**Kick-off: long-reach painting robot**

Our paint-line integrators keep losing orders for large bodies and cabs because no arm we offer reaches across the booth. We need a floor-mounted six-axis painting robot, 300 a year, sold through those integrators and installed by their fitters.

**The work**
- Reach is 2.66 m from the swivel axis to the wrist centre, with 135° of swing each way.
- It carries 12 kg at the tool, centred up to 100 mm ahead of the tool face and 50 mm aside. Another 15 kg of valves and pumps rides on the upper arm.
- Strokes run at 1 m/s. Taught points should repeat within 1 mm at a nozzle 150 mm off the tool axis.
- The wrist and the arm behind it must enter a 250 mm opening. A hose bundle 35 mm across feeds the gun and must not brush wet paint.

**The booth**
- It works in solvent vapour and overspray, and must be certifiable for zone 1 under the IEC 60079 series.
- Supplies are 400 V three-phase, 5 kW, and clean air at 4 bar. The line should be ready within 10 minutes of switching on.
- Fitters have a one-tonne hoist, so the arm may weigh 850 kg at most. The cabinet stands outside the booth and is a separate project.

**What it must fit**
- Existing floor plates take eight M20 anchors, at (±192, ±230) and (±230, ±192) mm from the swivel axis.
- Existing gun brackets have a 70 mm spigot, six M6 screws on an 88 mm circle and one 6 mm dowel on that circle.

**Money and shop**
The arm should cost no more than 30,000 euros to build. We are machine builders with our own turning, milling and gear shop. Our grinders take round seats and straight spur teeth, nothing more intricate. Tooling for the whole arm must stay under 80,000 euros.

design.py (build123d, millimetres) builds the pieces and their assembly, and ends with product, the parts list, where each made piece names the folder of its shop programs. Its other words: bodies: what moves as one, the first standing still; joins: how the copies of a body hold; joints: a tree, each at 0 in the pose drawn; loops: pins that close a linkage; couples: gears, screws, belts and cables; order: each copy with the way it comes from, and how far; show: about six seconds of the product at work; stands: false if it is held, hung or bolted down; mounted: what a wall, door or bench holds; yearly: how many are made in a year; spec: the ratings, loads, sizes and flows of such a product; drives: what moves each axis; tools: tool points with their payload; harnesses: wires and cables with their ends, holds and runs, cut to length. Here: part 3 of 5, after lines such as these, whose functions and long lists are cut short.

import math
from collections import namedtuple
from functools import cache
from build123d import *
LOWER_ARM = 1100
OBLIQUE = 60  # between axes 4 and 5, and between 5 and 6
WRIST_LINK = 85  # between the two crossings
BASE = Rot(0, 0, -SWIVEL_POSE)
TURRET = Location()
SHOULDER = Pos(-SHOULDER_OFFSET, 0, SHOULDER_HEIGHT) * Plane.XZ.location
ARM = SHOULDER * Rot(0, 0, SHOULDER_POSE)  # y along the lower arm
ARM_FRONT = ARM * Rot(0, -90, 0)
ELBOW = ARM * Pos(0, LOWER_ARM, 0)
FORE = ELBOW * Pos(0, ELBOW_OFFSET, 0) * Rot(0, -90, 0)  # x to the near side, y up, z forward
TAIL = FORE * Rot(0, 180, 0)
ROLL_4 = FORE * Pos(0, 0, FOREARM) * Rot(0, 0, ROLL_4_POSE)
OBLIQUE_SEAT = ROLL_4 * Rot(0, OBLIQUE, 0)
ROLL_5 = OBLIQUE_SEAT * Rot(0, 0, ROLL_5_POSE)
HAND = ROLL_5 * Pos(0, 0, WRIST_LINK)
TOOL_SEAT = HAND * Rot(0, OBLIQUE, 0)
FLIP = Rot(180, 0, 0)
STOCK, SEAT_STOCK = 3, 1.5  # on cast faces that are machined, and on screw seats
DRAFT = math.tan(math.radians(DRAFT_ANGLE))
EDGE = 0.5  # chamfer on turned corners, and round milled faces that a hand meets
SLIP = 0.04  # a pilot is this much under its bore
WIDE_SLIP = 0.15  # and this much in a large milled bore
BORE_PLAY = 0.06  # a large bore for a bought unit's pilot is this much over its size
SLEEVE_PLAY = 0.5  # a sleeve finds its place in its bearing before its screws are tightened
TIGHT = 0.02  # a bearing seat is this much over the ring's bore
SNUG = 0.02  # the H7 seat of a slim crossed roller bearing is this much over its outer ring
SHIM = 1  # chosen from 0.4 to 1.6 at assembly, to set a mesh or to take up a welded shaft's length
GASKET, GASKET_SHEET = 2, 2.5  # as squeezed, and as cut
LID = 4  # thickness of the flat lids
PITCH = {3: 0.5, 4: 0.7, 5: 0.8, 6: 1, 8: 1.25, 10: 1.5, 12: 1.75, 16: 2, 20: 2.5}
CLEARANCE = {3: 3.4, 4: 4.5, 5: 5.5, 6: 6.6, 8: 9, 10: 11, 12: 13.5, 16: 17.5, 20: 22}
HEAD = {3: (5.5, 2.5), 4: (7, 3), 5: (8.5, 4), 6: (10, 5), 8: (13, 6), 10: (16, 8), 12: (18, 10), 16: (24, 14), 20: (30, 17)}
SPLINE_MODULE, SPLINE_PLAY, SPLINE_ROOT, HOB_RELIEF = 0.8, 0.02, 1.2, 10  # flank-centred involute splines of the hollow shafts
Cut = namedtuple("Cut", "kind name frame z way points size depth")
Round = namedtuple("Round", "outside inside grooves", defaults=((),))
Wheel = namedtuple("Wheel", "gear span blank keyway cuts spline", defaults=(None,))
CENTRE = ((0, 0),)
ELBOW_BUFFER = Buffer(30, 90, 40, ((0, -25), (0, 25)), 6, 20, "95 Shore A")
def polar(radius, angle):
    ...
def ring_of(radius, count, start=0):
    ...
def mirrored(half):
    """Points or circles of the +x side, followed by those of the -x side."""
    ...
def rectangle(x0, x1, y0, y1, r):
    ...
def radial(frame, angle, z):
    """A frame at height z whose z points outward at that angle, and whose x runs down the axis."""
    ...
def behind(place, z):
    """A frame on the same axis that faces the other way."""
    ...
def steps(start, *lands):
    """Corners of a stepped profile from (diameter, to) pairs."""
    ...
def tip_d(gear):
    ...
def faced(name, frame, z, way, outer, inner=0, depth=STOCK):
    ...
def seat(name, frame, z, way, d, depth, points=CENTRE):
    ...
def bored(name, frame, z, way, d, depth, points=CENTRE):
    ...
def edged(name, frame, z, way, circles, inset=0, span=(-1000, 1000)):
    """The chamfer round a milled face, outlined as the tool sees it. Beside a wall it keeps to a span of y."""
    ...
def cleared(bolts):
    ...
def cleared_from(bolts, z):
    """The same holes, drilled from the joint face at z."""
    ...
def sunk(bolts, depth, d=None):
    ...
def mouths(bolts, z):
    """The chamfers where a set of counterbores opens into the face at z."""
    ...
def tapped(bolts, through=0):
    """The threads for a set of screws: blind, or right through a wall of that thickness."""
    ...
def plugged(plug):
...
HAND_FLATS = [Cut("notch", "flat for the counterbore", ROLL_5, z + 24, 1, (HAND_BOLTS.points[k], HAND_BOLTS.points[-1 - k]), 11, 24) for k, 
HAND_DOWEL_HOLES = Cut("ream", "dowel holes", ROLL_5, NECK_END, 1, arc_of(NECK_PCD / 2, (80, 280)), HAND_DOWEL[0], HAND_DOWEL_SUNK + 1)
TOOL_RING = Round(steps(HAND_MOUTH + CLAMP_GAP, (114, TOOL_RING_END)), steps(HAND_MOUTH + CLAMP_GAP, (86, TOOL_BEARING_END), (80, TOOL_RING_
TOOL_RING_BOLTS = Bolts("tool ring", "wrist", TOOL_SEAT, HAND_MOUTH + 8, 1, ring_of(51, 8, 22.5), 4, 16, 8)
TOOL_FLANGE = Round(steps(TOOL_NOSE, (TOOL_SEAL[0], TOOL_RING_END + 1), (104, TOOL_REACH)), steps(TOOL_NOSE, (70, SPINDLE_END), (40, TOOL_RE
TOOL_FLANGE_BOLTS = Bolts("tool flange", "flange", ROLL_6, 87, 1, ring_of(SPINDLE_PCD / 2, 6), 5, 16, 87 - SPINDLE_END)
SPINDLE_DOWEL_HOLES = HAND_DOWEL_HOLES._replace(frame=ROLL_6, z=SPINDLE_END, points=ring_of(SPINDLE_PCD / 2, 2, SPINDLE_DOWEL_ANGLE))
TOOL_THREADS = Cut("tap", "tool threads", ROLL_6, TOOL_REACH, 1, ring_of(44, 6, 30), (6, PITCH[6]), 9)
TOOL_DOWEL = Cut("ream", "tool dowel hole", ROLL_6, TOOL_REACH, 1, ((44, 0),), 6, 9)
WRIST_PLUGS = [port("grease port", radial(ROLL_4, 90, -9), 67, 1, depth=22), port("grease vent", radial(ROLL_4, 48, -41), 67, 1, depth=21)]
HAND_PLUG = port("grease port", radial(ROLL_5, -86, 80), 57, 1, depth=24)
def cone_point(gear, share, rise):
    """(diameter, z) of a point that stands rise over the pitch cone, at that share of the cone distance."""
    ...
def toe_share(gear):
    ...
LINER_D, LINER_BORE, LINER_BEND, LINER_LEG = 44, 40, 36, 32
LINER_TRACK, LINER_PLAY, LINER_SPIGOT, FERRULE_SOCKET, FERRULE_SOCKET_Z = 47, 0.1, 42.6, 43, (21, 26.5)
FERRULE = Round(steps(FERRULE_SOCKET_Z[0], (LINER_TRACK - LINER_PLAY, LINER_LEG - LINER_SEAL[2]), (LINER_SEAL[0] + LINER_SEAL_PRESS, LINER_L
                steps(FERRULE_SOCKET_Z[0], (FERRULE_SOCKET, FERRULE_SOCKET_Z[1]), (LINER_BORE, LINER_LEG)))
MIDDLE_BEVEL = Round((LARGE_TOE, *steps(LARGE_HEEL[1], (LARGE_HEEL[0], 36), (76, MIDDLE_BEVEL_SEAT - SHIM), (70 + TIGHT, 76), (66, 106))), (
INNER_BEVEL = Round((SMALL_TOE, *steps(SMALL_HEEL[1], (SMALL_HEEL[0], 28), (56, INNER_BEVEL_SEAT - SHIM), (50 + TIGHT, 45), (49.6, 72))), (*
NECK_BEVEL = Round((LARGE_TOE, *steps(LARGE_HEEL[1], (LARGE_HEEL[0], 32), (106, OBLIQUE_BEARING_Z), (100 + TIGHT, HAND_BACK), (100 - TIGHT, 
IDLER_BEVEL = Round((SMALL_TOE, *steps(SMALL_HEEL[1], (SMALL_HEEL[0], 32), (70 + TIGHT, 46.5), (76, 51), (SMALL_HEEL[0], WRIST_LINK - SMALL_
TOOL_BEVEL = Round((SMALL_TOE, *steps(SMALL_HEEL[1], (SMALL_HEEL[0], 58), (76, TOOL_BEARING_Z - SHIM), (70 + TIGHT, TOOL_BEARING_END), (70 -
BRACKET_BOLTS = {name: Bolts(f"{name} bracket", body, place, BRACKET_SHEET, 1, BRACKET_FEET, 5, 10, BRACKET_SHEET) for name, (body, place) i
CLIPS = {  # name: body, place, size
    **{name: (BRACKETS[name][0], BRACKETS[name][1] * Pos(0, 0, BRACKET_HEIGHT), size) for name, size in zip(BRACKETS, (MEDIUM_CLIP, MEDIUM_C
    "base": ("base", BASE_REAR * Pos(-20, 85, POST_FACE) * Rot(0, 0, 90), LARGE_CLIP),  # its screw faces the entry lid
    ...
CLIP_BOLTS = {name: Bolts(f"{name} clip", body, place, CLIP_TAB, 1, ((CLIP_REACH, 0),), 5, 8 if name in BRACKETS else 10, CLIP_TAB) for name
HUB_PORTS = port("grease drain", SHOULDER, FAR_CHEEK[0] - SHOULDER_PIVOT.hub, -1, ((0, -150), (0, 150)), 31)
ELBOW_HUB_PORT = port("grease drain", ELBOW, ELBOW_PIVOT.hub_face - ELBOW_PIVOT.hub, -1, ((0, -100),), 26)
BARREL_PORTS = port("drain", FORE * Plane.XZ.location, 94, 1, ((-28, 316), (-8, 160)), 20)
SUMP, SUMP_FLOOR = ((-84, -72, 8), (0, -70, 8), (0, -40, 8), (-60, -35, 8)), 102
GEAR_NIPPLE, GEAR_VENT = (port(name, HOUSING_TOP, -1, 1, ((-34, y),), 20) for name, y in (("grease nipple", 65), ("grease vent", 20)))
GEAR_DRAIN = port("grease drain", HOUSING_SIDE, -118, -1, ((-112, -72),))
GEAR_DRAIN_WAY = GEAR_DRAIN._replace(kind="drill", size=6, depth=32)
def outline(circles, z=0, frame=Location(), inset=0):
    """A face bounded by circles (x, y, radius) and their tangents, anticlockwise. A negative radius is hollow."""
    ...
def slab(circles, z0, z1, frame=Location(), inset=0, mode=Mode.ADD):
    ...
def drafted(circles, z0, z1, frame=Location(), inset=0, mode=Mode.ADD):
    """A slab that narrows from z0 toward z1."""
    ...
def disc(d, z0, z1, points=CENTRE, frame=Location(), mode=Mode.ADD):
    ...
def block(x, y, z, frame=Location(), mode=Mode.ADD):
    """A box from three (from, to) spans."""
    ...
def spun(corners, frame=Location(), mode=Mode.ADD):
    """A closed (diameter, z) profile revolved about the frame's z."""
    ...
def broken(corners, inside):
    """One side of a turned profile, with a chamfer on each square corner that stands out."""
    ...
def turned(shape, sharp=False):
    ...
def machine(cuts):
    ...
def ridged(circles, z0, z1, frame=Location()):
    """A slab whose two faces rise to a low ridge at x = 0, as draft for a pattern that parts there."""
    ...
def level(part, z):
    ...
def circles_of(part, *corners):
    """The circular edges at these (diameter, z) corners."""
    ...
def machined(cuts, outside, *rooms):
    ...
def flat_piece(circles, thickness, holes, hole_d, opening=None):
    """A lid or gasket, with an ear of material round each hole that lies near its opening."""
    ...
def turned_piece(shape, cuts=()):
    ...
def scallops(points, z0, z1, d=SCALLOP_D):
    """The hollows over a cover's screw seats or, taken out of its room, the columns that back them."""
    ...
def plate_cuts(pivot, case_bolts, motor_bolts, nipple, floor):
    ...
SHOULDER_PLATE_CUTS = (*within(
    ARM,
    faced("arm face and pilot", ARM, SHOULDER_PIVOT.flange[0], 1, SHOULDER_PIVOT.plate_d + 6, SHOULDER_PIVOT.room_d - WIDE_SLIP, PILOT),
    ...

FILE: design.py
@cache
def shoulder_plate_casting():
    pivot = SHOULDER_PIVOT
    back, front, land, top = pivot.plate_face - STOCK, pivot.flange[0] + STOCK, pivot.flange[0] + PILOT, pivot.motor_face + STOCK
    with BuildPart() as plate:
        spun(((279, back), (pivot.plate_d - 1, back), (pivot.plate_d + 0.5, PLATE_FLOOR), (pivot.plate_d, front), (317, front), (316, land), (236, land), (230, top),
              (109, top), (107, PLATE_FLOOR), (277, PLATE_FLOOR)))
        fillet(circles_of(plate, (236, land), (277, PLATE_FLOOR), (317, front)), 3)
    return plate.part


def make_shoulder_motor_plate():
    return machined(SHOULDER_PLATE_CUTS, shoulder_plate_casting())


SHOULDER_HUB_CUTS = within(
    SHOULDER,
    faced("cheek face and pilot", SHOULDER, FAR_CHEEK[0], 1, SHOULDER_PIVOT.hub_d + 6, SHOULDER_PIVOT.cheek_bore - WIDE_SLIP, PILOT),
    seat("carrier seat", SHOULDER, FAR_CHEEK[0] + PILOT, 1, SHOULDER_REDUCER.carrier_d + BORE_PLAY, PILOT),
    sunk(SHOULDER_HUB_BOLTS, 10), mouths(SHOULDER_HUB_BOLTS, SHOULDER_PIVOT.hub_face - SHOULDER_PIVOT.hub), cleared(SHOULDER_HUB_BOLTS),
    sunk(SHOULDER_CARRIER_BOLTS, 2), cleared(SHOULDER_CARRIER_BOLTS), HUB_PORTS)


@cache
def shoulder_hub_casting():
    pivot = SHOULDER_PIVOT
    back, face, land = pivot.hub_face - pivot.hub, pivot.hub_face + STOCK, pivot.hub_face + PILOT
    with BuildPart() as hub:
        spun(((0, back), (pivot.hub_d - 1, back), (pivot.hub_d, face), (357, face), (356, land), (245, land), (244, face), (0, face)))
        fillet(circles_of(hub, (pivot.hub_d - 1, back), (357, face), (244, face)), 2.5)
    return hub.part


def make_shoulder_hub():
    return machined(SHOULDER_HUB_CUTS, shoulder_hub_casting())


ELBOW_PLATE = Round(steps(ELBOW_PIVOT.plate_face, (ELBOW_PIVOT.plate_d, ELBOW_PIVOT.flange[0]), (ELBOW_PIVOT.room_d - WIDE_SLIP, ELBOW_PIVOT.flange[0] + PILOT), (214, -113), (170, ELBOW_PIVOT.motor_face)),
                    steps(ELBOW_PIVOT.plate_face, (ELBOW_REDUCER.body_d + BORE_PLAY / 2, ELBOW_PLATE_FLOOR), (MEDIUM_MOTOR.pilot, ELBOW_PIVOT.motor_face)))
ELBOW_PLATE_CUTS = (*within(ELBOW, cleared_from(ELBOW_FLANGE_BOLTS, ELBOW_PIVOT.flange[0]), sunk(ELBOW_FLANGE_BOLTS, ELBOW_FLANGE_SINK + 1), ELBOW_DOWEL_HOLES),
                    *plate_cuts(ELBOW_PIVOT, ELBOW_CASE_BOLTS, ELBOW_MOTOR_BOLTS, ELBOW_NIPPLE, ELBOW_PLATE_FLOOR))
ELBOW_HUB = Round(steps(ELBOW_PIVOT.hub_face - ELBOW_PIVOT.hub, (ELBOW_PIVOT.hub_d, ELBOW_PIVOT.hub_face), (ELBOW_PIVOT.cheek_bore - WIDE_SLIP, ELBOW_PIVOT.hub_face + PILOT)),
                  steps(ELBOW_PIVOT.hub_face - ELBOW_PIVOT.hub, (90, ELBOW_PIVOT.hub_face), (ELBOW_REDUCER.carrier_d + BORE_PLAY / 2, ELBOW_PIVOT.hub_face + PILOT)))
ELBOW_HUB_CUTS = within(ELBOW, sunk(ELBOW_HUB_BOLTS, 9), mouths(ELBOW_HUB_BOLTS, ELBOW_PIVOT.hub_face - ELBOW_PIVOT.hub),
                        cleared(ELBOW_HUB_BOLTS), cleared(ELBOW_CARRIER_BOLTS), ELBOW_HUB_PORT)


def make_elbow_motor_plate():
    return turned_piece(ELBOW_PLATE, ELBOW_PLATE_CUTS)


def make_elbow_hub():
    return turned_piece(ELBOW_HUB, ELBOW_HUB_CUTS)


def sleeve(pivot, bolts):
    nose, face, d = pivot.bearing_z - 2, pivot.cheek[1], pivot.sleeve_d
    shape = Round(((d - 1.5, nose), *steps(nose + 2, (d + TIGHT, face), (pivot.sleeve_flange_d, face + SLEEVE_FLANGE))), steps(nose, (d - 2 * SLEEVE_WALL, face + SLEEVE_FLANGE)))
    return shape, within(pivot.fixed, cleared(bolts))


SHOULDER_SLEEVE, ELBOW_SLEEVE = sleeve(SHOULDER_PIVOT, SHOULDER_SLEEVE_BOLTS), sleeve(ELBOW_PIVOT, ELBOW_SLEEVE_BOLTS)


def make_shoulder_sleeve():
    return turned_piece(*SHOULDER_SLEEVE)


def make_elbow_sleeve():
    return turned_piece(*ELBOW_SLEEVE)


def drum_cuts(pivot):
    """Both ends of a link's drum: the motor plate's seat, and the seats of the steady bearing and its seal."""
    seal_floor = pivot.drum_end - pivot.seal[2]
    return (faced("flange face", pivot.frame, pivot.flange[0], -1, pivot.flange_d + 4, depth=7),
            seat("motor plate pilot", pivot.frame, pivot.flange[0], -1, pivot.room_d, PILOT + 1),
            faced("drum end", pivot.frame, pivot.drum_end, 1, pivot.drum_d + 6, depth=6),
            seat("seal seat", pivot.frame, pivot.drum_end, 1, *pivot.seal[1:]),
            seat("bearing seat", pivot.frame, seal_floor, 1, pivot.bearing[1] - TIGHT, seal_floor - pivot.bearing_z),
            bored("bearing shoulder", pivot.frame, pivot.bearing_z, 1, pivot.bearing[1] - 6, 13))


def flange_blend(pivot, d):
    """Corners of the blend from a drum's flange into its barrel of that diameter."""
    z = pivot.flange[1]
    return (0, z - 5), (d + 22, z - 5), (d + 6, z + 4), (d - 1, z + 13)


def drum_room(pivot, frame=Location()):
    wide, mouth, lip = pivot.room_d - 2 * STOCK, pivot.bearing[1] - 10, pivot.bearing_z - 8
    spun(((0, pivot.flange[0] - 12), (wide, pivot.flange[0] - 12), (wide, lip - 6), (mouth, lip), (mouth, pivot.drum_end + 8), (0, pivot.drum_end + 8)), frame)


# ================================================================ lower arm
def arm_sections(wall, first, last, count=9):
    """Sections at even steps, on curves that pass through the rows and never overshoot them."""
    rates = [[(q - p) / (b[0] - a[0]) for p, q in zip(a, b)] for a, b in zip(ARM_ROWS, ARM_ROWS[1:])]
    slopes = [rates[0], *([2 * p * q / (p + q) if p * q > 0 else 0 for p, q in zip(a, b)] for a, b in zip(rates, rates[1:])), rates[-1]]
    for n in range(count):
        y = first + (last - first) * n / (count - 1)
        k = max(i for i, row in enumerate(ARM_ROWS[:-1]) if row[0] <= y)
        h = ARM_ROWS[k + 1][0] - ARM_ROWS[k][0]
        t = (y - ARM_ROWS[k][0]) / h
        _, front, rear, far, near, r = ((1 + 2 * t) * (1 - t) ** 2 * a + t * (1 - t) ** 2 * h * p + t * t * (3 - 2 * t) * b + t * t * (t - 1) * h * q
                                        for a, b, p, q in zip(ARM_ROWS[k], ARM_ROWS[k + 1], slopes[k], slopes[k + 1]))
        lean_front, lean_rear = -DRAFT * (front + r), DRAFT * (rear - r)
        corners = ((rear - r, far + r + lean_rear, r), (rear - r, near - r - lean_rear, r), (0, near - wall, 0),
                   (front + r, near - r - lean_front, r), (front + r, far + r + lean_front, r), (0, far + wall, 0))
        yield outline(corners, -y, Plane.XZ.location, wall)

def arm_beam(wall, first, last):
    """The straight waist, and the flares that join it to the drum and the fork."""
    foot, head = list(arm_sections(wall, first, ARM_WAIST[0])), list(arm_sections(wall, ARM_WAIST[1], last, 12))
    loft(foot)
    extrude(foot[-1], ARM_WAIST[1] - ARM_WAIST[0], dir=(0, 1, 0))
    loft(head)


LOWER_ARM_CUTS = within(
    ARM, *drum_cuts(SHOULDER_PIVOT), sunk(SHOULDER_FLANGE_BOLTS, 17), cleared_from(SHOULDER_FLANGE_BOLTS, SHOULDER_PIVOT.flange[0]),
    Cut("pad", "elbow cover face", ELBOW, ELBOW_PIVOT.cheek[1], 1, ((0, -90),), (340, 520), 6),
    seat("sleeve bore", ELBOW, ELBOW_PIVOT.cheek[1], 1, ELBOW_PIVOT.sleeve_d + SLEEVE_PLAY, 49),
    faced("hub face", ELBOW, ELBOW_PIVOT.hub_face, -1, FAR_EAR_D + 6, depth=6),
    Cut("chamfer", "flange face", ARM, SHOULDER_PIVOT.flange[0], -1, CENTRE, SHOULDER_PIVOT.flange_d, EDGE),
    Cut("chamfer", "hub face", ELBOW, ELBOW_PIVOT.hub_face, -1, CENTRE, FAR_EAR_D, EDGE),
    seat("hub and seal bore", ELBOW, ELBOW_PIVOT.hub_face, -1, ELBOW_PIVOT.cheek_bore, 38),
    bored("seal shoulder", ELBOW, FAR_EAR - 4, -1, 236, 5),
    *[Cut("pad", "lid face", ARM_FRONT, LID_FACE, 1, ((0, y),), (210, 210), STOCK) for y in LID_HEIGHTS],
    edged("elbow cover face", ELBOW, ELBOW_PIVOT.cheek[1], 1, PEAR_OUTLINE),
    *[edged("lid face", place, 0, 1, LID_OUTLINE, DRAFT * LID_BOSS - 1) for place in LID_PLACES],
    Cut("pad", "index plate seat", INDEX_PLACES[0], 0, 1, CENTRE, (80, 44), STOCK),
    tapped(PEAR_BOLTS), tapped(ELBOW_SLEEVE_BOLTS), tapped(ELBOW_HUB_BOLTS), tapped(BRACKET_BOLTS["ear"]), tapped(INDEX_BOLTS[0]),
    *map(tapped, LID_BOLTS), ARM_MOUNTS, tapped(CLIP_BOLTS["waist"]), tapped(CLIP_BOLTS["neck"]), *map(tapped, ELBOW_BUFFERS))
ARM_HEAD = ARM.inverse() * ELBOW


@cache
def lower_arm_outside():
    """The arm with its fork still filled: the slot is cored."""
    foot, head = SHOULDER_PIVOT, ELBOW_PIVOT
    with BuildPart() as arm:
        arm_beam(0, ARM_ROWS[0][0], ARM_ROWS[-1][0])
        spun((*flange_blend(foot, DRUM_WAIST_D + 1), (DRUM_WAIST_D, DRUM_BAND - 12), (foot.drum_d - 1, DRUM_BAND + 1), (0, DRUM_BAND + 1)))
        add(ridged(((0, 0, foot.drum_d / 2),), DRUM_BAND, foot.drum_end + 2))
        add(ridged(((0, 0, foot.flange_d / 2),), foot.flange[0] - 2, foot.flange[1] - 1))
        add([ridged(FORWARD_LUG, *FORWARD_LUG_Z), ridged(REAR_LUG, -REAR_STOP_HALF, REAR_STOP_HALF)])
        add(ridged(((0, 0, FAR_EAR_D / 2),), head.hub_face - 2, FAR_EAR + 5, ARM_HEAD))
        add(ridged(PEAR_OUTLINE, head.cheek[0] - 2, head.cheek[1] + 2, ARM_HEAD))
        loft([outline((circle,), z, ARM_HEAD) for z, *circle in PEAR_CHIN])
        for place in LID_PLACES:
            drafted(LID_OUTLINE, -LID_BOSS, STOCK, ARM.inverse() * place, inset=-1)
        slab(rectangle(-28, 28, -13, 13, 6), -16, STOCK, ARM.inverse() * INDEX_PLACES[0])
    return arm.part


@cache
def lower_arm_room():
    head = ELBOW_PIVOT
    with BuildPart() as room:
        arm_beam(ARM_WALL, ARM_ROWS[0][0] + 5, FORK_FLOOR - 18)
        drum_room(SHOULDER_PIVOT)
        loft([outline((circle,), z - 6, ARM_HEAD, ARM_WALL + 4) for z, *circle in PEAR_CHIN])
        disc(PEAR_WINDOW_D, 80, head.cheek[1] + 8, (PEAR_WINDOW,), ARM_HEAD)
        for place in LID_PLACES:
            slab(LID_OUTLINE, -40, STOCK + 2, ARM.inverse() * place, inset=LID_MARGIN)
        for name in ("waist", "neck"):
            drafted(rectangle(-14, 32, -12, 12, 10), -45, 0, ARM.inverse() * CLIPS[name][1], mode=Mode.SUBTRACT)
        disc(20, ARM_MOUNTS.z - 22, ARM_MOUNTS.z, ARM_MOUNTS.points, ARM.inverse() * ARM_FRONT, Mode.SUBTRACT)
        disc(14, head.cheek[1] - 20, head.cheek[1], PEAR_BOLTS.points[9:10], ARM_HEAD, Mode.SUBTRACT)  # keeps the lowest thread blind
    return room.part


@cache
def fork_room():
    head, seat_place = ELBOW_PIVOT, ARM.inverse() * ELBOW_BUFFERS[1].frame
    saddle = [(*tuple((seat_place * Pos(x, 0)).position)[:2], 0) for x in (ELBOW_BUFFER.height, -ELBOW_BUFFER.height / 2)]
    with BuildPart() as room:
        slab(rectangle(FAR_EAR, head.cheek[0], FORK_FLOOR, LOWER_ARM + 170, 4), -170, 170, Rot(0, -90, 0))
        disc(head.sleeve_d - 2 * STOCK, 0, head.cheek[1] + 8, frame=ARM_HEAD)
        disc(231, head.hub_face - 8, 0, frame=ARM_HEAD)
        slab(mirrored(saddle), ELBOW_LUG_Z[0] - SADDLE_MARGIN, ELBOW_LUG_Z[1] + SADDLE_MARGIN, mode=Mode.SUBTRACT)
    return room.part


def make_lower_arm():
    return machined(LOWER_ARM_CUTS, lower_arm_outside(), fork_room(), lower_arm_room())


def make_arm_lid():
    return flat_piece(LID_OUTLINE, LID, LID_HOLES, CLEARANCE[6])


def make_arm_lid_gasket():
    return flat_piece(LID_OUTLINE, GASKET_SHEET, LID_HOLES, CLEARANCE[6], outline(LID_OUTLINE, inset=LID_MARGIN))


def make_index_plate():
    length, width, thick = INDEX_SIZE
    return flat_piece(rectangle(-length / 2, length / 2, -width / 2, width / 2, 2), thick, INDEX_HOLES, CLEARANCE[4])


ELBOW_COVER_CUTS = within(ELBOW, Cut("pad", "rim", ELBOW, PEAR_RIM, -1, ((0, -90),), (340, 520), STOCK), sunk(PEAR_BOLTS, 3, SCALLOP_D - 2), cleared_from(PEAR_BOLTS, PEAR_RIM))


@cache
def elbow_cover_outside():
    with BuildPart() as cover:
        loft([outline(PEAR_OUTLINE, PEAR_RIM - STOCK), outline(PEAR_CROWN, PEAR_TOP)], ruled=True)
        fillet(level(cover, PEAR_TOP), 7)
        scallops(PEAR_BOLTS.points, PEAR_BOLTS.z + SEAT_STOCK, PEAR_TOP + 1)
    return cover.part


@cache
def elbow_cover_room():
    with BuildPart() as room:
        loft([outline(PEAR_OUTLINE, PEAR_RIM - STOCK, inset=COVER_WALL), outline(PEAR_CROWN, PEAR_TOP - COVER_WALL, inset=COVER_WALL - 1)], ruled=True)
        fillet(level(room, PEAR_TOP - COVER_WALL), 4)
        scallops(PEAR_BOLTS.points, PEAR_RIM - 2 * STOCK, PEAR_TOP, SCALLOP_BOSS_D)
    return room.part


def make_elbow_cover():
    return machined(ELBOW_COVER_CUTS, elbow_cover_outside(), elbow_cover_room())


def make_elbow_cover_gasket():
    return flat_piece(PEAR_OUTLINE, GASKET_SHEET, PEAR_BOLTS.points, CLEARANCE[6], outline(PEAR_OUTLINE, inset=12))


def make_cable_bracket():
    inner, outer, end, top = BRACKET_SPAN / 2, BRACKET_SPAN / 2 + BRACKET_SHEET, BRACKET_LENGTH / 2, BRACKET_HEIGHT
    inside, outside = mirrored(((outer, BRACKET_SHEET), (inner, top - BRACKET_SHEET))), mirrored(((inner, 0), (outer, top)))
    with BuildPart() as bracket:
        with BuildSketch(Plane.XZ) as hat:
            Polygon(*mirrored(((end, 0), (end, BRACKET_SHEET), inside[0], outside[1])), outside[3], inside[2], inside[1], outside[0], align=None)
            for corners, radius in ((inside, BRACKET_BEND), (outside, BRACKET_BEND + BRACKET_SHEET)):
                fillet([v for v in hat.vertices() if any(math.dist((v.X, v.Y), corner) < 1e-3 for corner in corners)], radius)
        extrude(amount=BRACKET_WIDTH / 2, both=True)
        disc(CLEARANCE[5], 0, BRACKET_SHEET, BRACKET_FEET, mode=Mode.SUBTRACT)
        disc(CLINCH_HOLE, top - BRACKET_SHEET, top, [(CLIP_REACH, 0)], mode=Mode.SUBTRACT)
    return bracket.part


# ================================================================ upper arm
HOUSING_AXIS = FORE.inverse() * ELBOW
DOWEL_HOLES = Cut("ream", "dowel holes", FORE, GEAR_FACE, 1, DOWELS, DOWEL_D, 10)
ELBOW_HOUSING_CUTS = within(
    FORE, *drum_cuts(ELBOW_PIVOT), tapped(ELBOW_FLANGE_BOLTS, 17), ELBOW_DOWEL_HOLES._replace(way=-1, depth=ELBOW_DOWEL[1] - ELBOW_DOWEL_SUNK + 1),
    Cut("pad", "barrel face", FORE, GEAR_FACE, 1, ((0, 34),), (470, 232), STOCK),
    Cut("pad", "barrel lip face", FORE, GEAR_FACE, 1, ((-7, -96),), (218, 68), STOCK),
    Cut("pad", "rear cover face", FORE, MOTOR_BOX_END, -1, ((0, 40),), (440, 250), STOCK),
    edged("rear cover face", FORE, MOTOR_BOX_END, -1, MOTOR_BOX, DRAFT * -MOTOR_BOX_END),
    edged("flange face", ELBOW, ELBOW_PIVOT.flange[0], -1, ((0, 0, ELBOW_PIVOT.flange_d / 2),), span=(-170, 120)),
    edged("barrel face", FORE, GEAR_FACE, 1, GEAR_BOX, -DRAFT * STOCK, (-48, 130)),
    Cut("sink", "gearhead seats", FORE, GEAR_WALL[0], -1, tuple((x + dx, y + dy) for x, y in WRIST_DRIVES for dx, dy in ring_of(13, 8)), 50, STOCK + 1),
    bored("gearhead pilots", FORE, GEAR_WALL[1], 1, GEARHEAD_PILOT, 18, WRIST_DRIVES),
    seat("hose guide bore", FORE, GUIDE_BOSS, -1, GUIDE_BORE, GEAR_WALL[0] - GUIDE_BOSS),
    seat("inner shaft bearing seat", FORE, GEAR_WALL[0], -1, INNER_BEARING[1] - TIGHT, INNER_BEARING[2]),
    bored("bearing shoulder", FORE, GEAR_WALL[1], 1, INNER_BEARING[1] - 4, 8),
    SIDE_MOUNTS._replace(kind="sink", size=18, depth=6), SIDE_PLUG._replace(kind="sink", size=18, depth=8),
    GEAR_NIPPLE._replace(kind="sink", size=18, depth=4), GEAR_NIPPLE, *plugged(GEAR_VENT), *plugged(GEAR_DRAIN), GEAR_DRAIN_WAY,
    sunk(GEARHEAD_BOLTS, 2, 11), cleared(GEARHEAD_BOLTS), tapped(BARREL_BOLTS), DOWEL_HOLES, tapped(REAR_COVER_BOLTS), tapped(INDEX_BOLTS[1]), SIDE_MOUNTS, SIDE_PLUG, NOZZLE_THREAD)


@cache
def elbow_housing_outside():
    pivot, front = ELBOW_PIVOT, GEAR_FACE + STOCK
    neck = rectangle(-122, 80, -132, -40, 10)
    with BuildPart() as housing:
        drafted(GEAR_BOX, 0, front, inset=-DRAFT * front)
        drafted(MOTOR_BOX, 0, MOTOR_BOX_END - STOCK)
        drafted(mirrored(((112, 90, 18), MOTOR_BOX[3])), 0, GEAR_WALL[1])
        drafted(neck, 0, front)
        drafted(neck, 0, -92)
        disc(NEAR_RELIEF_D, pivot.drum_end, 300, frame=HOUSING_AXIS, mode=Mode.SUBTRACT)
        disc(FAR_RELIEF_D, -300, pivot.flange[0] + 6, frame=HOUSING_AXIS, mode=Mode.SUBTRACT)
        add(ridged(((0, 0, pivot.drum_d / 2),), pivot.flange[1] - 5, pivot.drum_end + 2, HOUSING_AXIS))
        add(ridged(((0, 0, pivot.flange_d / 2),), pivot.flange[0] - 2, pivot.flange[1] - 1, HOUSING_AXIS))
        spun((*flange_blend(pivot, pivot.drum_d), (0, 0)), HOUSING_AXIS)
        add([ridged(lug, *ELBOW_LUG_Z, HOUSING_AXIS) for lug in ELBOW_LUGS])
        for y in RAIL_HEIGHTS:
            drafted(RAIL, 0, RAIL_END, Pos(0, y), inset=-DRAFT * RAIL_END)
        drafted(rectangle(-26, 26, -12, 12, 4), -8, 0, FORE.inverse() * INDEX_PLACES[1])
    return housing.part


@cache
def elbow_housing_room():
    with BuildPart() as wings:
        slab(WING_ROOM, 10, GEAR_FACE - 26)
        mirror(about=Plane.YZ)
    with BuildPart() as room:
        slab(MOTOR_ROOM, MOTOR_BOX_END - STOCK, -10)
        slab(GEARHEAD_ROOM, -10, GEAR_WALL[0] - STOCK)
        add(wings.part)
        disc(100, MOTOR_BOX_END - STOCK, 0)
        disc(78, GUIDE_BOSS, GEAR_WALL[0], mode=Mode.SUBTRACT)
        slab(rectangle(-104, 42, -75, 12, 12), 70, 135, Plane.XZ.location)  # cable duct from the drum
        slab(rectangle(-104, 64, -75, GUIDE_BOSS, 12), 25, 70, Plane.XZ.location)
        slab(rectangle(-104, 42, -120, -82, 10), 0, GEAR_FACE - 32)
        slab(((-88, -100, 14), (-66, -80, 12), (-90, -56, 12)), 0, GEAR_FACE - 32)
        drum_room(ELBOW_PIVOT, HOUSING_AXIS)
        slab(GEAR_ROOM_OUTLINE, GEAR_WALL[1], GEAR_FACE + STOCK)
        slab(SUMP, SUMP_FLOOR, GEAR_FACE + STOCK)
        disc(INNER_BEARING[1] - 10, GUIDE_BOSS, GEAR_WALL[1])
        disc(GEARHEAD_PILOT - 2 * STOCK, GUIDE_BOSS, GEAR_WALL[1], WRIST_DRIVES)
    return room.part


def make_elbow_housing():
    return machined(ELBOW_HOUSING_CUTS, elbow_housing_outside(), elbow_housing_room())


COVER_INSET, COVER_TOP = DRAFT * -COVER_RIM, 1 - COVER_END
REAR_COVER_CUTS = within(
    TAIL,
    Cut("pad", "rim", FORE, COVER_RIM, 1, ((0, 34),), (440, 260), STOCK), edged("rim", FORE, COVER_RIM, 1, MOTOR_BOX, COVER_INSET),
    faced("hose guide seat", FORE, COVER_END, -1, 90, depth=1),
    seat("hose guide bore", FORE, COVER_END, -1, GUIDE_BORE, 11),
    sunk(REAR_COVER_BOLTS, 3, SCALLOP_D - 2), cleared_from(REAR_COVER_BOLTS, COVER_RIM), tapped(GUIDE_BOLTS))


def rear_cover_shell(wall):
    with BuildPart() as cover:
        loft([outline(MOTOR_BOX, -COVER_RIM - STOCK, inset=COVER_INSET + wall), outline(MOTOR_BOX, COVER_FLANGE - COVER_RIM, inset=COVER_INSET + wall + 0.4),
              outline(COVER_CROWN, COVER_TOP - wall, inset=wall)], ruled=True)
        fillet(level(cover, COVER_TOP - wall), 6 - wall / 2)
    return cover.part


@cache
def rear_cover_outside():
    with BuildPart() as cover:
        add(rear_cover_shell(0))
        scallops(REAR_COVER_BOLTS.points, SEAT_STOCK - REAR_COVER_BOLTS.z, COVER_TOP + 1)
    return cover.part


@cache
def rear_cover_room():
    with BuildPart() as room:
        add(rear_cover_shell(REAR_COVER_WALL))
        scallops(REAR_COVER_BOLTS.points, -COVER_RIM - 2 * STOCK, COVER_TOP, SCALLOP_BOSS_D - 3)
        drafted(((0, 0, 46),), COVER_TOP - 2, COVER_TOP - 11, mode=Mode.SUBTRACT)
        disc(11, COVER_TOP - 15, COVER_TOP - 11, GUIDE_BOLTS.points, mode=Mode.SUBTRACT)  # keep the threads blind
        disc(GUIDE_BORE - 2 * STOCK, COVER_TOP - 12, COVER_TOP)
    return room.part


def make_rear_cover():
    return machined(REAR_COVER_CUTS, rear_cover_outside(), rear_cover_room())


def make_rear_cover_gasket():
    return flat_piece([(x, y, r - COVER_INSET) for x, y, r in MOTOR_BOX], GASKET_SHEET, REAR_COVER_BOLTS.points, CLEARANCE[5], outline(MOTOR_BOX, inset=13))


HOSE_GUIDE_CUTS = within(FORE, cleared(GUIDE_BOLTS))


def make_hose_guide():
    return turned_piece(HOSE_GUIDE, HOSE_GUIDE_CUTS)


BARREL_CUTS = within(
    FORE,
    Cut("pad", "housing face", FORE, GEAR_FACE, -1, ((0, -2),), (470, 290), STOCK),
    seat("outer shaft bearing seat", FORE, GEAR_FACE, -1, OUTER_BEARING[1] - TIGHT, OUTER_BEARING_Z + OUTER_BEARING[2] + 1 - GEAR_FACE),
    seat("pinion bearing seats", FORE, GEAR_FACE, -1, PINION_BEARING[1] + TIGHT, PINION_BEARING[2], WRIST_DRIVES),  # the outer rings slide in
    bored("pinion reliefs", FORE, GEAR_FACE + PINION_BEARING[2], -1, PINION_BEARING[1] - 4, 1.5, WRIST_DRIVES),
    faced("collar face", FORE, BARREL_END, 1, COLLAR_D + 10),
    seat("collar pilot", FORE, BARREL_END, 1, BARREL_BORE, PILOT + 2),
    DOWEL_HOLES._replace(way=-1, depth=BARREL_FLANGE - GEAR_FACE + 1),
    cleared_from(BARREL_BOLTS, GEAR_FACE), JACK_THREADS, tapped(COLLAR_BOLTS), BARREL_PORTS)


@cache
def barrel_outside():
    with BuildPart() as boss:
        drafted(BARREL_BOSS, BARREL_FLANGE, BARREL_FLANGE + 20)
        fillet(level(boss, BARREL_FLANGE + 20), 8)
    with BuildPart() as barrel:
        slab(BARREL_OUTLINE, BARREL_FLANGE, BARREL_NECK)
        slab(rectangle(-45, 45, 60, 101, 12), BARREL_FLANGE, BARREL_NECK)
        loft([outline(BARREL_OUTLINE, BARREL_FLANGE + z, inset=inset) for z, inset in ((-1, -9), (3, -2.5), (10, 0.3))], ruled=True)
        spun(((0, BARREL_NECK - 26), (182, BARREL_NECK - 26), (204, BARREL_NECK - 6), (COLLAR_D - 4, BARREL_NECK), (0, BARREL_NECK)))
        for x, y in BARREL_RIBS:
            spun(((0, BARREL_FLANGE), *steps(BARREL_FLANGE, (BARREL_RIB_D, BARREL_RIB_END)), (BARREL_RIB_D / 2, BARREL_RIB_END + 24), (0, BARREL_RIB_END + 24)), Pos(x, y))
        add(boss.part)
        drafted(GEAR_BOX, BARREL_FLANGE, GEAR_FACE - STOCK)
        drafted(BARREL_LIP, BARREL_FLANGE, GEAR_FACE - STOCK)
        drafted(((0, 0, COLLAR_D / 2),), BARREL_NECK, BARREL_END + STOCK)
    return barrel.part


@cache
def barrel_room():
    bore, mouth, floor = BARREL_BORE - 2 * STOCK, OUTER_BEARING[1] - 7, BARREL_FLANGE + 6
    with BuildPart() as room:
        spun(((0, GEAR_FACE - STOCK), *steps(GEAR_FACE - STOCK, (mouth, floor), (bore, BARREL_END + STOCK)), (0, BARREL_END + STOCK)))
        fillet(circles_of(room, (bore, floor)), 8)
    return room.part


def make_barrel():
    return machined(BARREL_CUTS, barrel_outside(), barrel_room())


COLLAR_CUTS = within(FORE, cleared(COLLAR_BOLTS), COLLAR_JACK_THREADS, tapped(NOSE_BOLTS))
NOSE_CAP_CUTS = within(FORE, sunk(NOSE_BOLTS, 7), cleared(NOSE_BOLTS))


def make_collar():
    return turned_piece(COLLAR, COLLAR_CUTS)


def make_nose_cap():
    return turned_piece(NOSE_CAP, NOSE_CAP_CUTS)


# ================================================================ gears
def flank(module, teeth, backlash, rise):
    """(along, across) of the point on a tooth gap's involute flank that lies rise over the pitch circle."""
    pitch, angle = module * teeth / 2, math.radians(PRESSURE_ANGLE)
    roll = math.acos(min(1, pitch * math.cos(angle) / (pitch + rise)))
    half = (math.pi * module + backlash) / (4 * pitch) - (math.tan(angle) - angle) + (math.tan(roll) - roll)
    return (pitch + rise) * math.cos(half) - pitch, (pitch + rise) * math.sin(half)


def tooth_gap(module, teeth, backlash, root, tip):
    """The section of one gap, with its pitch point at the origin and its mouth toward +x."""
    points = [flank(module, teeth, backlash, rise) for rise in (-root, -0.2 * module, tip + 0.4)]
    with BuildSketch() as gap:
        with BuildLine():
            sides = [ThreePointArc(*[(x, side * y) for x, y in points]) for side in (1, -1)]
            for end in (0, 1):
                Line(sides[0] @ end, sides[1] @ end)
        make_face()
    return gap.face()


def keyway(bore, key):
    """Width and reach from the axis of a hub's keyway, for a key (width, height over the shaft)."""
    return key[0] + SLIP, bore / 2 + key[1] + 0.2


def tooth_gaps(gear, root, tip):
    with BuildSketch() as gaps:
        with PolarLocations(gear.module * gear.teeth / 2, gear.teeth, 180 / gear.teeth):
            add(tooth_gap(gear.module, gear.teeth, 2 * gear.backlash, root * gear.module, tip * gear.module))
    return gaps.sketch


def spline_bore(spline):
    """The section of the broach: a full shaft with no play."""
    with BuildSketch() as bore:
        Circle(spline.module * (spline.teeth / 2 + SPLINE_ROOT))
        add(tooth_gaps(spline._replace(backlash=0), 1.25, SPLINE_ROOT), mode=Mode.SUBTRACT)
    return bore.face()


def spur_gear(wheel):
    (z0, z1), ends = wheel.span, (wheel.blank.outside[0][1], wheel.blank.outside[-1][1])
    with BuildPart() as piece:
        turned(wheel.blank, sharp=True)
        extrude(Pos(0, 0, z0) * tooth_gaps(wheel.gear, 1.25, 1), z1 - z0, dir=(0, 0, 1), mode=Mode.SUBTRACT)
        if wheel.keyway:
            width, reach = wheel.keyway
            block((0, reach), (-width / 2, width / 2), ends, mode=Mode.SUBTRACT)
        if wheel.spline:
            extrude(Pos(0, 0, ends[0]) * spline_bore(wheel.spline), ends[1] - ends[0], dir=(0, 0, 1), mode=Mode.SUBTRACT)
        machine(wheel.cuts)
    return piece.part


def set_screw_thread(hub_d, z, reach):
    return Cut("tap", "set screw", radial(Location(), 0, z), hub_d / 2, 1, CENTRE, (5, PITCH[5]), round(hub_d / 2 - reach + 2))


def shaft_wheel(z, spline, hub_d, hub):
    tip, bore = tip_d(SHAFT_GEAR), spline.module * (spline.teeth - 2)
    blank = Round(((tip - 2 * TOOTH_LEAD, z), *steps(z + TOOTH_LEAD, (tip, z + GEAR_WIDTH), (hub_d, z + hub))), steps(z, (bore, z + hub)))
    return Wheel(SHAFT_GEAR, (z, z + GEAR_WIDTH), blank, None, (), spline)


def pinion_wheel(z):
    span, end, slot, tip = (z - 1, z + GEAR_WIDTH + 1), GEAR_FACE + PINION_BEARING[2], keyway(GEARHEAD_SHAFT, GEARHEAD_KEY), tip_d(WRIST_PINION)
    blank = Round((*steps(PINION_START, (PINION_HUB, span[0]), (tip, span[1] - TOOTH_LEAD)), (tip - 2 * TOOTH_LEAD, span[1]),
                   *steps(span[1], (PINION_BEARING[0] + 4, GEAR_FACE), (PINION_BEARING[0] + TIGHT / 2, end))), steps(PINION_START, (GEARHEAD_SHAFT, end)))
    return Wheel(WRIST_PINION, span, blank, slot, (set_screw_thread(PINION_HUB, PINION_SCREW, slot[1]),))


def swivel_pinion_wheel():
    span, slot = (CENTRE_GEAR_Z[0] - 1, CENTRE_GEAR_Z[1] + 1), keyway(MEDIUM_MOTOR.shaft_d, MEDIUM_MOTOR.key)
    blank = Round(steps(span[0], (tip_d(SWIVEL_PINION), span[1]), (SWIVEL_PINION_HUB, SWIVEL_PINION_TOP)), steps(span[0], (MEDIUM_MOTOR.shaft_d, SWIVEL_PINION_TOP)))
    return Wheel(SWIVEL_PINION, span, blank, slot, (set_screw_thread(SWIVEL_PINION_HUB, SWIVEL_PINION_SCREW, slot[1]),))


CENTRE_WHEEL = Wheel(CENTRE_GEAR, CENTRE_GEAR_Z, Round(*(steps(CENTRE_GEAR_Z[0], (d, CENTRE_GEAR_Z[1])) for d in (tip_d(CENTRE_GEAR), CENTRE_GEAR_BORE))), None, (sunk(CENTRE_GEAR_BOLTS, 8), cleared(CENTRE_GEAR_BOLTS)))
SWIVEL_WHEEL = swivel_pinion_wheel()
SHAFT_WHEELS = [shaft_wheel(*sizes) for sizes in zip(GEAR_PLANES, SPLINES, GEAR_HUB_DS, GEAR_HUBS)]
PINION_WHEELS = [pinion_wheel(z) for z in GEAR_PLANES]


def make_centre_gear():
    return spur_gear(CENTRE_WHEEL)


def make_swivel_pinion():
    return spur_gear(SWIVEL_WHEEL)


def make_outer_gear():
    return spur_gear(SHAFT_WHEELS[0])


def make_middle_gear():
    return spur_gear(SHAFT_WHEELS[1])


def make_inner_gear():
    return spur_gear(SHAFT_WHEELS[2])


def shim(bearing):
    return flat_piece(((0, 0, bearing[0] / 2 + SHIM_WIDTH),), SHIM, CENTRE, bearing[0] + SHIM_PLAY)


def make_middle_shim():
    return shim(MIDDLE_BEARING)


def make_inner_shim():
    return shim(INNER_BEARING)


def make_bevel_shim():
    return shim(SLIM_BEARING)

def make_inner_bevel_shim():
    return shim(INNER_BEVEL_BEARING)


def make_outer_pinion():
    return spur_gear(PINION_WHEELS[0])


def make_middle_pinion():
    return spur_gear(PINION_WHEELS[1])


def make_inner_pinion():
    return spur_gear(PINION_WHEELS[2])


def back_cone(gear, share=1):
    """The plane that touches the back cone at the +x tooth gap; its x rises along the tooth's height."""
    d, z = cone_point(gear, 1, 0)
    return Pos(share * d / 2, 0, share * z) * Rot(0, BEVEL_CONE, 0)


def virtual_teeth(gear):
    return gear.teeth / math.cos(math.radians(BEVEL_CONE))


def bevel_gear(blank, gear, apexes=(Location(),), cuts=()):
    """Straight teeth that run to the apex, involute on the back cone."""
    with BuildPart() as gap:
        loft([back_cone(gear, share) * tooth_gap(share * gear.module, virtual_teeth(gear), share * BEVEL_BACKLASH, share * BEVEL_DEDENDUM, share * BEVEL_ADDENDUM)
              for share in (toe_share(gear) - 0.03, BEVEL_RUN_OUT)], ruled=True)
    with BuildPart() as piece:
        turned(blank)
        with Locations(*apexes):
            with PolarLocations(0, gear.teeth):
                add(gap.part, mode=Mode.SUBTRACT)
        machine(cuts)
    return piece.part


NECK_BEVEL_CUTS = within(ROLL_5, *[tapped(bolts, 7) for bolts in NECK_BOLTS], tapped(HAND_BOLTS), HAND_DOWEL_HOLES)
IDLER_APEXES = (Location(), Pos(0, 0, WRIST_LINK) * FLIP)


def make_middle_bevel():
    return bevel_gear(MIDDLE_BEVEL, LARGE_BEVEL)


def make_neck_bevel():
    return bevel_gear(NECK_BEVEL, LARGE_BEVEL, cuts=NECK_BEVEL_CUTS)


def make_inner_bevel():
    return bevel_gear(INNER_BEVEL, SMALL_BEVEL)


def make_idler_bevel():
    return bevel_gear(IDLER_BEVEL, SMALL_BEVEL, IDLER_APEXES)


TOOL_BEVEL_CUTS = within(ROLL_6, tapped(TOOL_FLANGE_BOLTS), SPINDLE_DOWEL_HOLES)


def make_tool_bevel():
    return bevel_gear(TOOL_BEVEL, SMALL_BEVEL, cuts=TOOL_BEVEL_CUTS)


# ================================================================ forearm
def tube_piece(d, wall, z0, z1):
    with BuildPart() as tube:
        disc(d, z0, z1)
        disc(d - 2 * wall, z0, z1, mode=Mode.SUBTRACT)
    return tube.part


def make_forearm_tube():
    return tube_piece(*FOREARM_TUBE)


def make_middle_tube():
    return tube_piece(*MIDDLE_TUBE)


def make_inner_tube():
    return tube_piece(*INNER_TUBE)


def journal(shape, spline, span):
    with BuildPart() as piece:
        turned(shape)
        extrude(Pos(0, 0, span[0]) * tooth_gaps(spline, 1.25, 1), span[1] - span[0], dir=(0, 0, 1), mode=Mode.SUBTRACT)
    return piece.part


def make_outer_journal():
    return journal(OUTER_JOURNAL, SPLINES[0], SPLINE_SPANS[0])


def make_middle_journal():
    return journal(MIDDLE_JOURNAL, SPLINES[1], SPLINE_SPANS[1])


def make_inner_journal():
    return journal(INNER_JOURNAL, SPLINES[2], SPLINE_SPANS[2])


def make_root_hub():
    return turned_piece(ROOT_HUB)


WRIST_FLANGE_CUTS = within(ROLL_4, cleared(WRIST_BOLTS), *SLEEVE_THREADS)


def make_wrist_flange():
    return turned_piece(WRIST_FLANGE, WRIST_FLANGE_CUTS)


# ================================================================ wrist
def mitred(d, back, mouth, facet, inset=0):
    """Two cylinders that meet in a mitre at the origin: one comes up z from back, the other leaves obliquely to mouth."""
    legs = []
    for z0, z1, turn, keep in ((back, d, 0, Keep.BOTTOM), (-d, mouth, OBLIQUE, Keep.TOP)):
        with BuildPart() as leg:
            disc(d, z0, z1, frame=Rot(0, turn, 0))
            split(bisect_by=Plane.XY.rotated((0, OBLIQUE / 2, 0)), keep=keep)
        legs.append(leg.part)
    with BuildPart() as knee:
        add(legs)
        slab([facet], -2 * d, 2 * d, Rot(0, OBLIQUE / 2, 0), inset, Mode.INTERSECT)
    return knee.part


WRIST_BODY_CUTS = within(
    ROLL_4,
    faced("flange face", ROLL_4, WRIST_BACK, -1, WRIST_D + 4),
    seat("flange pilot", ROLL_4, WRIST_BACK, -1, WRIST_PILOT, 54),
    faced("ring face", OBLIQUE_SEAT, WRIST_MOUTH, 1, WRIST_D + 8),
    seat("bearing seat", OBLIQUE_SEAT, WRIST_MOUTH, 1, OBLIQUE_BEARING[1] + SNUG, WRIST_MOUTH - OBLIQUE_BEARING_Z),
    bored("gear room", OBLIQUE_SEAT, OBLIQUE_BEARING_Z, 1, OBLIQUE_BEARING[1] - 5, 16),
    tapped(WRIST_BOLTS), tapped(OBLIQUE_BOLTS), *plugged(WRIST_PLUGS[0]), *plugged(WRIST_PLUGS[1]))


@cache
def wrist_body_outside():
    return mitred(WRIST_D, WRIST_BACK - 1.5, WRIST_MOUTH + 1.5, WRIST_FACET)


@cache
def wrist_body_room():
    return mitred(WRIST_ROOM_D, WRIST_BACK - 2 * STOCK, WRIST_MOUTH + 2 * STOCK, WRIST_FACET, FACET_WALL)


def make_wrist_body():
    return machined(WRIST_BODY_CUTS, wrist_body_outside(), wrist_body_room())


HAND_BODY_CUTS = within(
    HAND,
    faced("sleeve face", ROLL_5, HAND_BACK, -1, HAND_D + 12),
    seat("neck bore", ROLL_5, HAND_BACK, -1, OBLIQUE_BEARING[0], HAND_FLOOR - HAND_BACK),
    faced("ring face", TOOL_SEAT, HAND_MOUTH, 1, HAND_D + 4),
    seat("bearing seat", TOOL_SEAT, HAND_MOUTH, 1, SLIM_BEARING[1] + SNUG, HAND_MOUTH - TOOL_BEARING_Z),
    bored("gear room", TOOL_SEAT, TOOL_BEARING_Z, 1, SLIM_BEARING[1] - 5, 48),
    *[sunk(bolts, 14) for bolts in NECK_BOLTS], *[cleared(bolts)._replace(depth=6) for bolts in NECK_BOLTS], tapped(TOOL_RING_BOLTS), *plugged(HAND_PLUG),
    cleared_from(HAND_BOLTS, HAND_FLOOR), HAND_DOWEL_HOLES._replace(z=HAND_FLOOR, way=-1), *HAND_FLATS, sunk(HAND_BOLTS, 28))


@cache
def hand_body_outside():
    return mitred(HAND_D, HAND_BACK - WRIST_LINK - 1.5, HAND_MOUTH + 1.5, HAND_FACET)


@cache
def hand_body_room():
    return mitred(HAND_ROOM_D, HAND_BACK - WRIST_LINK - 2 * STOCK, HAND_MOUTH + 2 * STOCK, HAND_FACET, FACET_WALL)


def make_hand_body():
    return machined(HAND_BODY_CUTS, hand_body_outside(), hand_body_room())


OBLIQUE_RING_CUTS = within(OBLIQUE_SEAT, sunk(OBLIQUE_BOLTS, 5), cleared(OBLIQUE_BOLTS))
TOOL_RING_CUTS = within(TOOL_SEAT, sunk(TOOL_RING_BOLTS, 6), cleared(TOOL_RING_BOLTS))
TOOL_FLANGE_CUTS = within(ROLL_6, sunk(TOOL_FLANGE_BOLTS, 7), cleared(TOOL_FLANGE_BOLTS), TOOL_THREADS, TOOL_DOWEL, SPINDLE_DOWEL_HOLES._replace(way=-1))


def make_oblique_ring():
    return turned_piece(OBLIQUE_RING, OBLIQUE_RING_CUTS)


def make_seal_sleeve():
    return turned_piece(SEAL_SLEEVE)


def make_idler_spacer():
    return turned_piece(SPACER)


def make_tool_ring():
    return turned_piece(TOOL_RING, TOOL_RING_CUTS)


def make_tool_flange():
    return turned_piece(TOOL_FLANGE, TOOL_FLANGE_CUTS)


LINER_LEGS = (FLIP, Rot(0, OBLIQUE, 0))


def make_hose_liner():
    """Parts the paint hoses from the greased gears where two axes cross. Each leg keeps the other from turning or sliding in its bore."""
    shoulder, end = FERRULE_SOCKET_Z
    with BuildPart() as liner:
        with BuildLine(Plane.XZ) as path:
            FilletPolyline((0, -end), (0, 0), polar(end, 90 - OBLIQUE), radius=LINER_BEND)
        with BuildSketch(Plane.XY.offset(-end)):
            Circle(LINER_D / 2)
            Circle(LINER_BORE / 2, mode=Mode.SUBTRACT)
        sweep(path=path.line)
        for leg in LINER_LEGS:
            spun(((LINER_TRACK, shoulder), *steps(shoulder, (LINER_SPIGOT, end)), (LINER_TRACK, end)), leg, Mode.SUBTRACT)
    return liner.part


def make_liner_ferrule():
    return turned_piece(FERRULE)


# ================================================================ bought units
def motor_section(motor, z0, z1, mode=Mode.ADD):
    """The square case, with its corners cut back to clear the mounting screws."""
    across = motor.pcd - HEAD[motor.m][0] - 3
    with BuildSketch(Plane.XY.offset(z0)) as section:
        Rectangle(motor.side, motor.side)
        Rectangle(across, across, rotation=45, mode=Mode.INTERSECT)
    extrude(section.sketch, z1 - z0, mode=mode)


def socket_rise(motor):
    return PLUG_SIZES[motor.plug][0] / 2 + SOCKET_GAP


def motor_sockets(motor):
    """Mouths of the power socket and the encoder socket."""
    return [Pos(side * motor.socket_x, motor.side / 2 + socket_rise(motor), motor.socket_z) * Rot(0 if motor.facing > 0 else 180, 0, 0) for side in (1, -1)]


def socket_groove(d, depth, mouth):
    """The room round a socket's insert that takes the plug's shell."""
    spun(((d - 4, 0), (d, 0), (d, -depth), (d - 4, -depth)), mouth, Mode.SUBTRACT)


def side_seat(motor, z):
    """On the sockets' side of a motor or its gearhead, with y along the axis."""
    return Pos(0, motor.side / 2, z) * Rot(-90, 0, 0)


def tie_seat(motor):
    return side_seat(motor, motor.body - MOTOR_TIE)


def keyed(d, key, z0, z1, play=0, mode=Mode.ADD):
    """A shaft with its key toward +x, or with some play the bore that takes it."""
    disc(d, z0, z1, mode=mode)
    block((0, d / 2 + key[1] + 5 * play), (-(key[0] + play) / 2, (key[0] + play) / 2), (z0, z1), mode=mode)


@cache
def make_motor_stator(motor):
    half, rise, pilot = motor.side / 2, socket_rise(motor), motor.pilot - SLIP
    with BuildPart() as stator:
        slab(rectangle(-half, half, -half, half, half / 6), 0, motor.flange)
        disc(pilot, -MOTOR_PILOT, 0)
        chamfer(circles_of(stator, (pilot, -MOTOR_PILOT)), EDGE)
        motor_section(motor, motor.flange, motor.stator)
        for mouth, plug in zip(motor_sockets(motor), (motor.plug, ENCODER_PLUG)):
            d, *shell = PLUG_SIZES[plug]
            disc(d, -SOCKET_LENGTH, 0, frame=mouth)
            block((-d / 4, d / 4), (0, -motor.facing * (rise + 10)), (-SOCKET_LENGTH, -SOCKET_LENGTH / 2), mouth)
            block((-d / 4, d / 4), (-motor.facing * (rise - 1), -motor.facing * (rise + 10)), (-SOCKET_LENGTH / 2, motor.facing * (motor.stator - 4 - motor.socket_z)), mouth)
            socket_groove(*shell, mouth)
        motor_section(motor, motor.stator, motor.body + motor.cap, Mode.SUBTRACT)
        disc(half + 1, motor.flange, motor.stator - 6, mode=Mode.SUBTRACT)
        disc(motor.shaft_d + 0.1, -MOTOR_PILOT, motor.stator, mode=Mode.SUBTRACT)
        disc(CLEARANCE[motor.m], 0, motor.flange, ring_of(motor.pcd / 2, 4, 45), mode=Mode.SUBTRACT)
    return stator.part


@cache
def make_motor_rotor(motor):
    with BuildPart() as rotor:
        disc(motor.shaft_d, -motor.shaft, motor.body + 8)
        disc(motor.side / 2, motor.flange + 0.1, motor.stator - 6.1)
        keyed(motor.shaft_d, motor.key, 2 - motor.shaft, -0.3 * motor.shaft)
    return rotor.part


def bracket_threads(motor):
    """The two larger motors have threads for a cable bracket in their rear face."""
    return [(x, y + BRACKET_OFFSET) for x, y in BRACKET_FEET if motor != SMALL_MOTOR]


@cache
def make_motor_brake(motor):
    with BuildPart() as brake:
        motor_section(motor, motor.stator, motor.body)
        disc(motor.shaft_d + 0.1, motor.stator, motor.body, mode=Mode.SUBTRACT)
        for point in bracket_threads(motor):
            disc(5, motor.body - 12, motor.body, [point], mode=Mode.SUBTRACT)
        if motor != SMALL_MOTOR:
            disc(5, -TIE_STUD - 3, 0, frame=tie_seat(motor), mode=Mode.SUBTRACT)
    return brake.part


@cache
def make_motor_encoder(motor):
    with BuildPart() as encoder:
        disc(motor.cap_d, motor.body, motor.body + motor.cap)
        fillet(level(encoder, motor.body + motor.cap), 4)
        disc(motor.shaft_d + 0.1, motor.body, motor.body + 9, mode=Mode.SUBTRACT)
    return encoder.part


def tapped_for(bolts, own):
    """The blind threads that a bought unit has for a set of screws."""
    return within(own, tapped(bolts))


@cache
def make_swivel_case():
    (low, high), web = SWIVEL_FLANGE, CENTRE_GEAR_Z[0] - 4
    with BuildPart() as case:
        turned(Round(steps(CARRIER_SEAT + 6, (SWIVEL_BODY_D, low), (SWIVEL_FLANGE_D - 1, high), (SWIVEL_BODY_D - SLIP, high + 10)),
                     steps(CARRIER_SEAT + 6, (SWIVEL_CARRIER_D + 0.1, 250), (SWIVEL_CARRIER_D + 16.1, web - 6), (SWIVEL_INPUT_D + 0.1, web), (345, high + 10))))
        for bolts in SWIVEL_CASE_BOLTS:
            disc(bolts.m, low, high, bolts.points, mode=Mode.SUBTRACT)
    return case.part


@cache
def make_swivel_carrier():
    top = CENTRE_GEAR_Z[0] - 10.1
    with BuildPart() as carrier:
        turned(Round(steps(CARRIER_SEAT, (SWIVEL_CARRIER_D, 250.1), (SWIVEL_CARRIER_D + 16, top)), steps(CARRIER_SEAT, (SWIVEL_BORE, 290), (SWIVEL_BORE + 22, top))))
        machine(tapped_for(CARRIER_BOLTS, BASE))
    return carrier.part


@cache
def make_swivel_input():
    seat_z = CENTRE_GEAR_Z[0]
    return turned_piece(Round(steps(290.1, (SWIVEL_BORE + 21, seat_z - 10.1), (SWIVEL_INPUT_D, seat_z), (CENTRE_GEAR_BORE - SLIP, seat_z + 5)), steps(290.1, (SWIVEL_INPUT_BORE, seat_z + 5))),
                        tapped_for(CENTRE_GEAR_BOLTS, TURRET))


def make_reducer_case(pivot, bolts):
    unit, face, back = pivot.reducer, pivot.plate_face, pivot.hub_face + PILOT + 2
    rear = face - unit.flange
    shape = Round((*steps(back, (unit.body_d, rear)), (unit.flange_d - 2, rear), *steps(rear + 4, (unit.flange_d, face), (unit.body_d - SLIP, face + unit.pilot))),
                  steps(back, (unit.carrier_d + 0.1, back + 10), (unit.carrier_d + 12.1, face + unit.pilot - 6), (unit.input_d + 0.1, face + unit.pilot)))
    return turned_piece(shape, within(pivot.frame, cleared(bolts), bored("open to the grease room", pivot.frame, face + unit.pilot, 1, unit.carrier_d / 5, 7, ring_of(unit.carrier_d / 3, 3))))


def make_reducer_carrier(pivot, bolts):
    unit, top = pivot.reducer, pivot.plate_face + pivot.reducer.pilot - 6.1
    shape = Round(steps(pivot.hub_face, (unit.carrier_d - SLIP, pivot.hub_face + PILOT + 12.1), (unit.carrier_d + 12, top)), ())
    with BuildPart() as carrier:
        spun(((0, pivot.hub_face), *broken(shape.outside, False), (0, top)))
        disc(unit.input_d + 11, input_end(pivot) - 0.1, top, mode=Mode.SUBTRACT)
        machine(tapped_for(bolts, pivot.fixed))
    return carrier.part


def input_end(pivot):
    return pivot.motor_face - pivot.motor.shaft - 10


def make_reducer_input(pivot):
    unit, motor, top = pivot.reducer, pivot.motor, pivot.plate_face + pivot.reducer.input_top
    with BuildPart() as shaft:
        disc(unit.input_d, input_end(pivot), top)
        disc(unit.input_d + 10, input_end(pivot), pivot.plate_face + unit.pilot - 6.1)
        keyed(motor.shaft_d, motor.key, input_end(pivot) + 8, top, SLIP, Mode.SUBTRACT)
    return shaft.part


GEARHEAD_TIE_SEAT = behind(Location(), -GEARHEAD_LENGTH) * side_seat(SMALL_MOTOR, GEARHEAD_TIE)


@cache
def make_gearhead_case():
    half, back = SMALL_MOTOR.side / 2, -GEARHEAD_LENGTH
    with BuildPart() as case:
        slab(rectangle(-half, half, -half, half, half / 6), back, back + GEARHEAD_ADAPTER)
        disc(GEARHEAD_D, back, 0)
        disc(GEARHEAD_PILOT - SLIP, 0, 5)
        spun(((0, back), *steps(back, (SMALL_MOTOR.pilot, back + 4), (30.1, back + 8), (40.1, -8), (GEARHEAD_SHAFT + 0.1, 5)), (0, 5)), mode=Mode.SUBTRACT)
        disc(5, -10, 0, ring_of(GEARHEAD_PCD / 2, 4, 45), mode=Mode.SUBTRACT)
        disc(5, back, back + 15, ring_of(SMALL_MOTOR.pcd / 2, 4, 45), mode=Mode.SUBTRACT)
        disc(5, -TIE_STUD - 3, 0, frame=GEARHEAD_TIE_SEAT, mode=Mode.SUBTRACT)
    return case.part


@cache
def make_gearhead_input():
    back = -GEARHEAD_LENGTH
    with BuildPart() as hub:
        disc(30, back + 5, back / 2)
        disc(40, back + 8.1, back / 2)
        keyed(SMALL_MOTOR.shaft_d, SMALL_MOTOR.key, back, back + SMALL_MOTOR.shaft + 2, SLIP, Mode.SUBTRACT)
    return hub.part


@cache
def make_gearhead_output():
    with BuildPart() as shaft:
        disc(40, 0.1 - GEARHEAD_LENGTH / 2, -8.1)
        disc(GEARHEAD_SHAFT, -10, GEARHEAD_SHAFT_LENGTH)
        keyed(GEARHEAD_SHAFT, GEARHEAD_KEY, 9, GEARHEAD_SHAFT_LENGTH - 2)
    return shaft.part


def raceway(size, gap):
    bore, outside, width = size
    shoulder, groove = bore + 0.32 * (outside - bore), bore + 0.2 * (outside - bore)
    return (shoulder + gap, 0.3 * width), (groove + gap, width / 2), (shoulder + gap, 0.7 * width)


@cache
def make_inner_ring(size):
    (bore, _, width), race = size, raceway(size, 0)
    with BuildPart() as ring:
        spun(((bore + 0.6, 0), (race[0][0], 0), *race, (race[0][0], width), (bore + 0.6, width), (bore, width - 0.3), (bore, 0.3)))
    return ring.part


@cache
def make_outer_ring(size):
    (bore, outside, width), race = size, raceway(size, 0.08)
    lip = bore + 0.68 * (outside - bore)
    with BuildPart() as ring:
        spun(((outside - 0.6, 0), (lip, 0), (lip, race[0][1]), *race, (lip, race[2][1]), (lip, width), (outside - 0.6, width), (outside, width - 0.3), (outside, 0.3)))
    return ring.part


@cache
def make_seal(track, case, width):
    """A lip seal with its air side on z = 0. Its track is a shaft or a bore."""
    section = ((0.9, 0), (1, 0.1), (1, 0.9), (0.9, 1), (0.7, 1), (0.7, 0.3), (0.35, 0.3), (0.35, 0.95), (0.2, 0.95), (0, 0.7), (0, 0.6), (0.2, 0.3), (0.2, 0))
    with BuildPart() as seal:
        spun([(track + a * (case - track), b * width) for a, b in section])
    return seal.part


@cache
def make_o_ring(bore, cord):
    with BuildPart() as ring:
        Torus((bore + cord) / 2, cord / 2)
    return ring.part


@cache
def make_retaining_ring(groove, thickness):
    with BuildPart() as ring:
        spun(((groove, 0), (groove + 9, 0), (groove + 9, thickness), (groove, thickness)))
        block((-groove, 0), (-2, 2), (0, thickness), mode=Mode.SUBTRACT)
    return ring.part
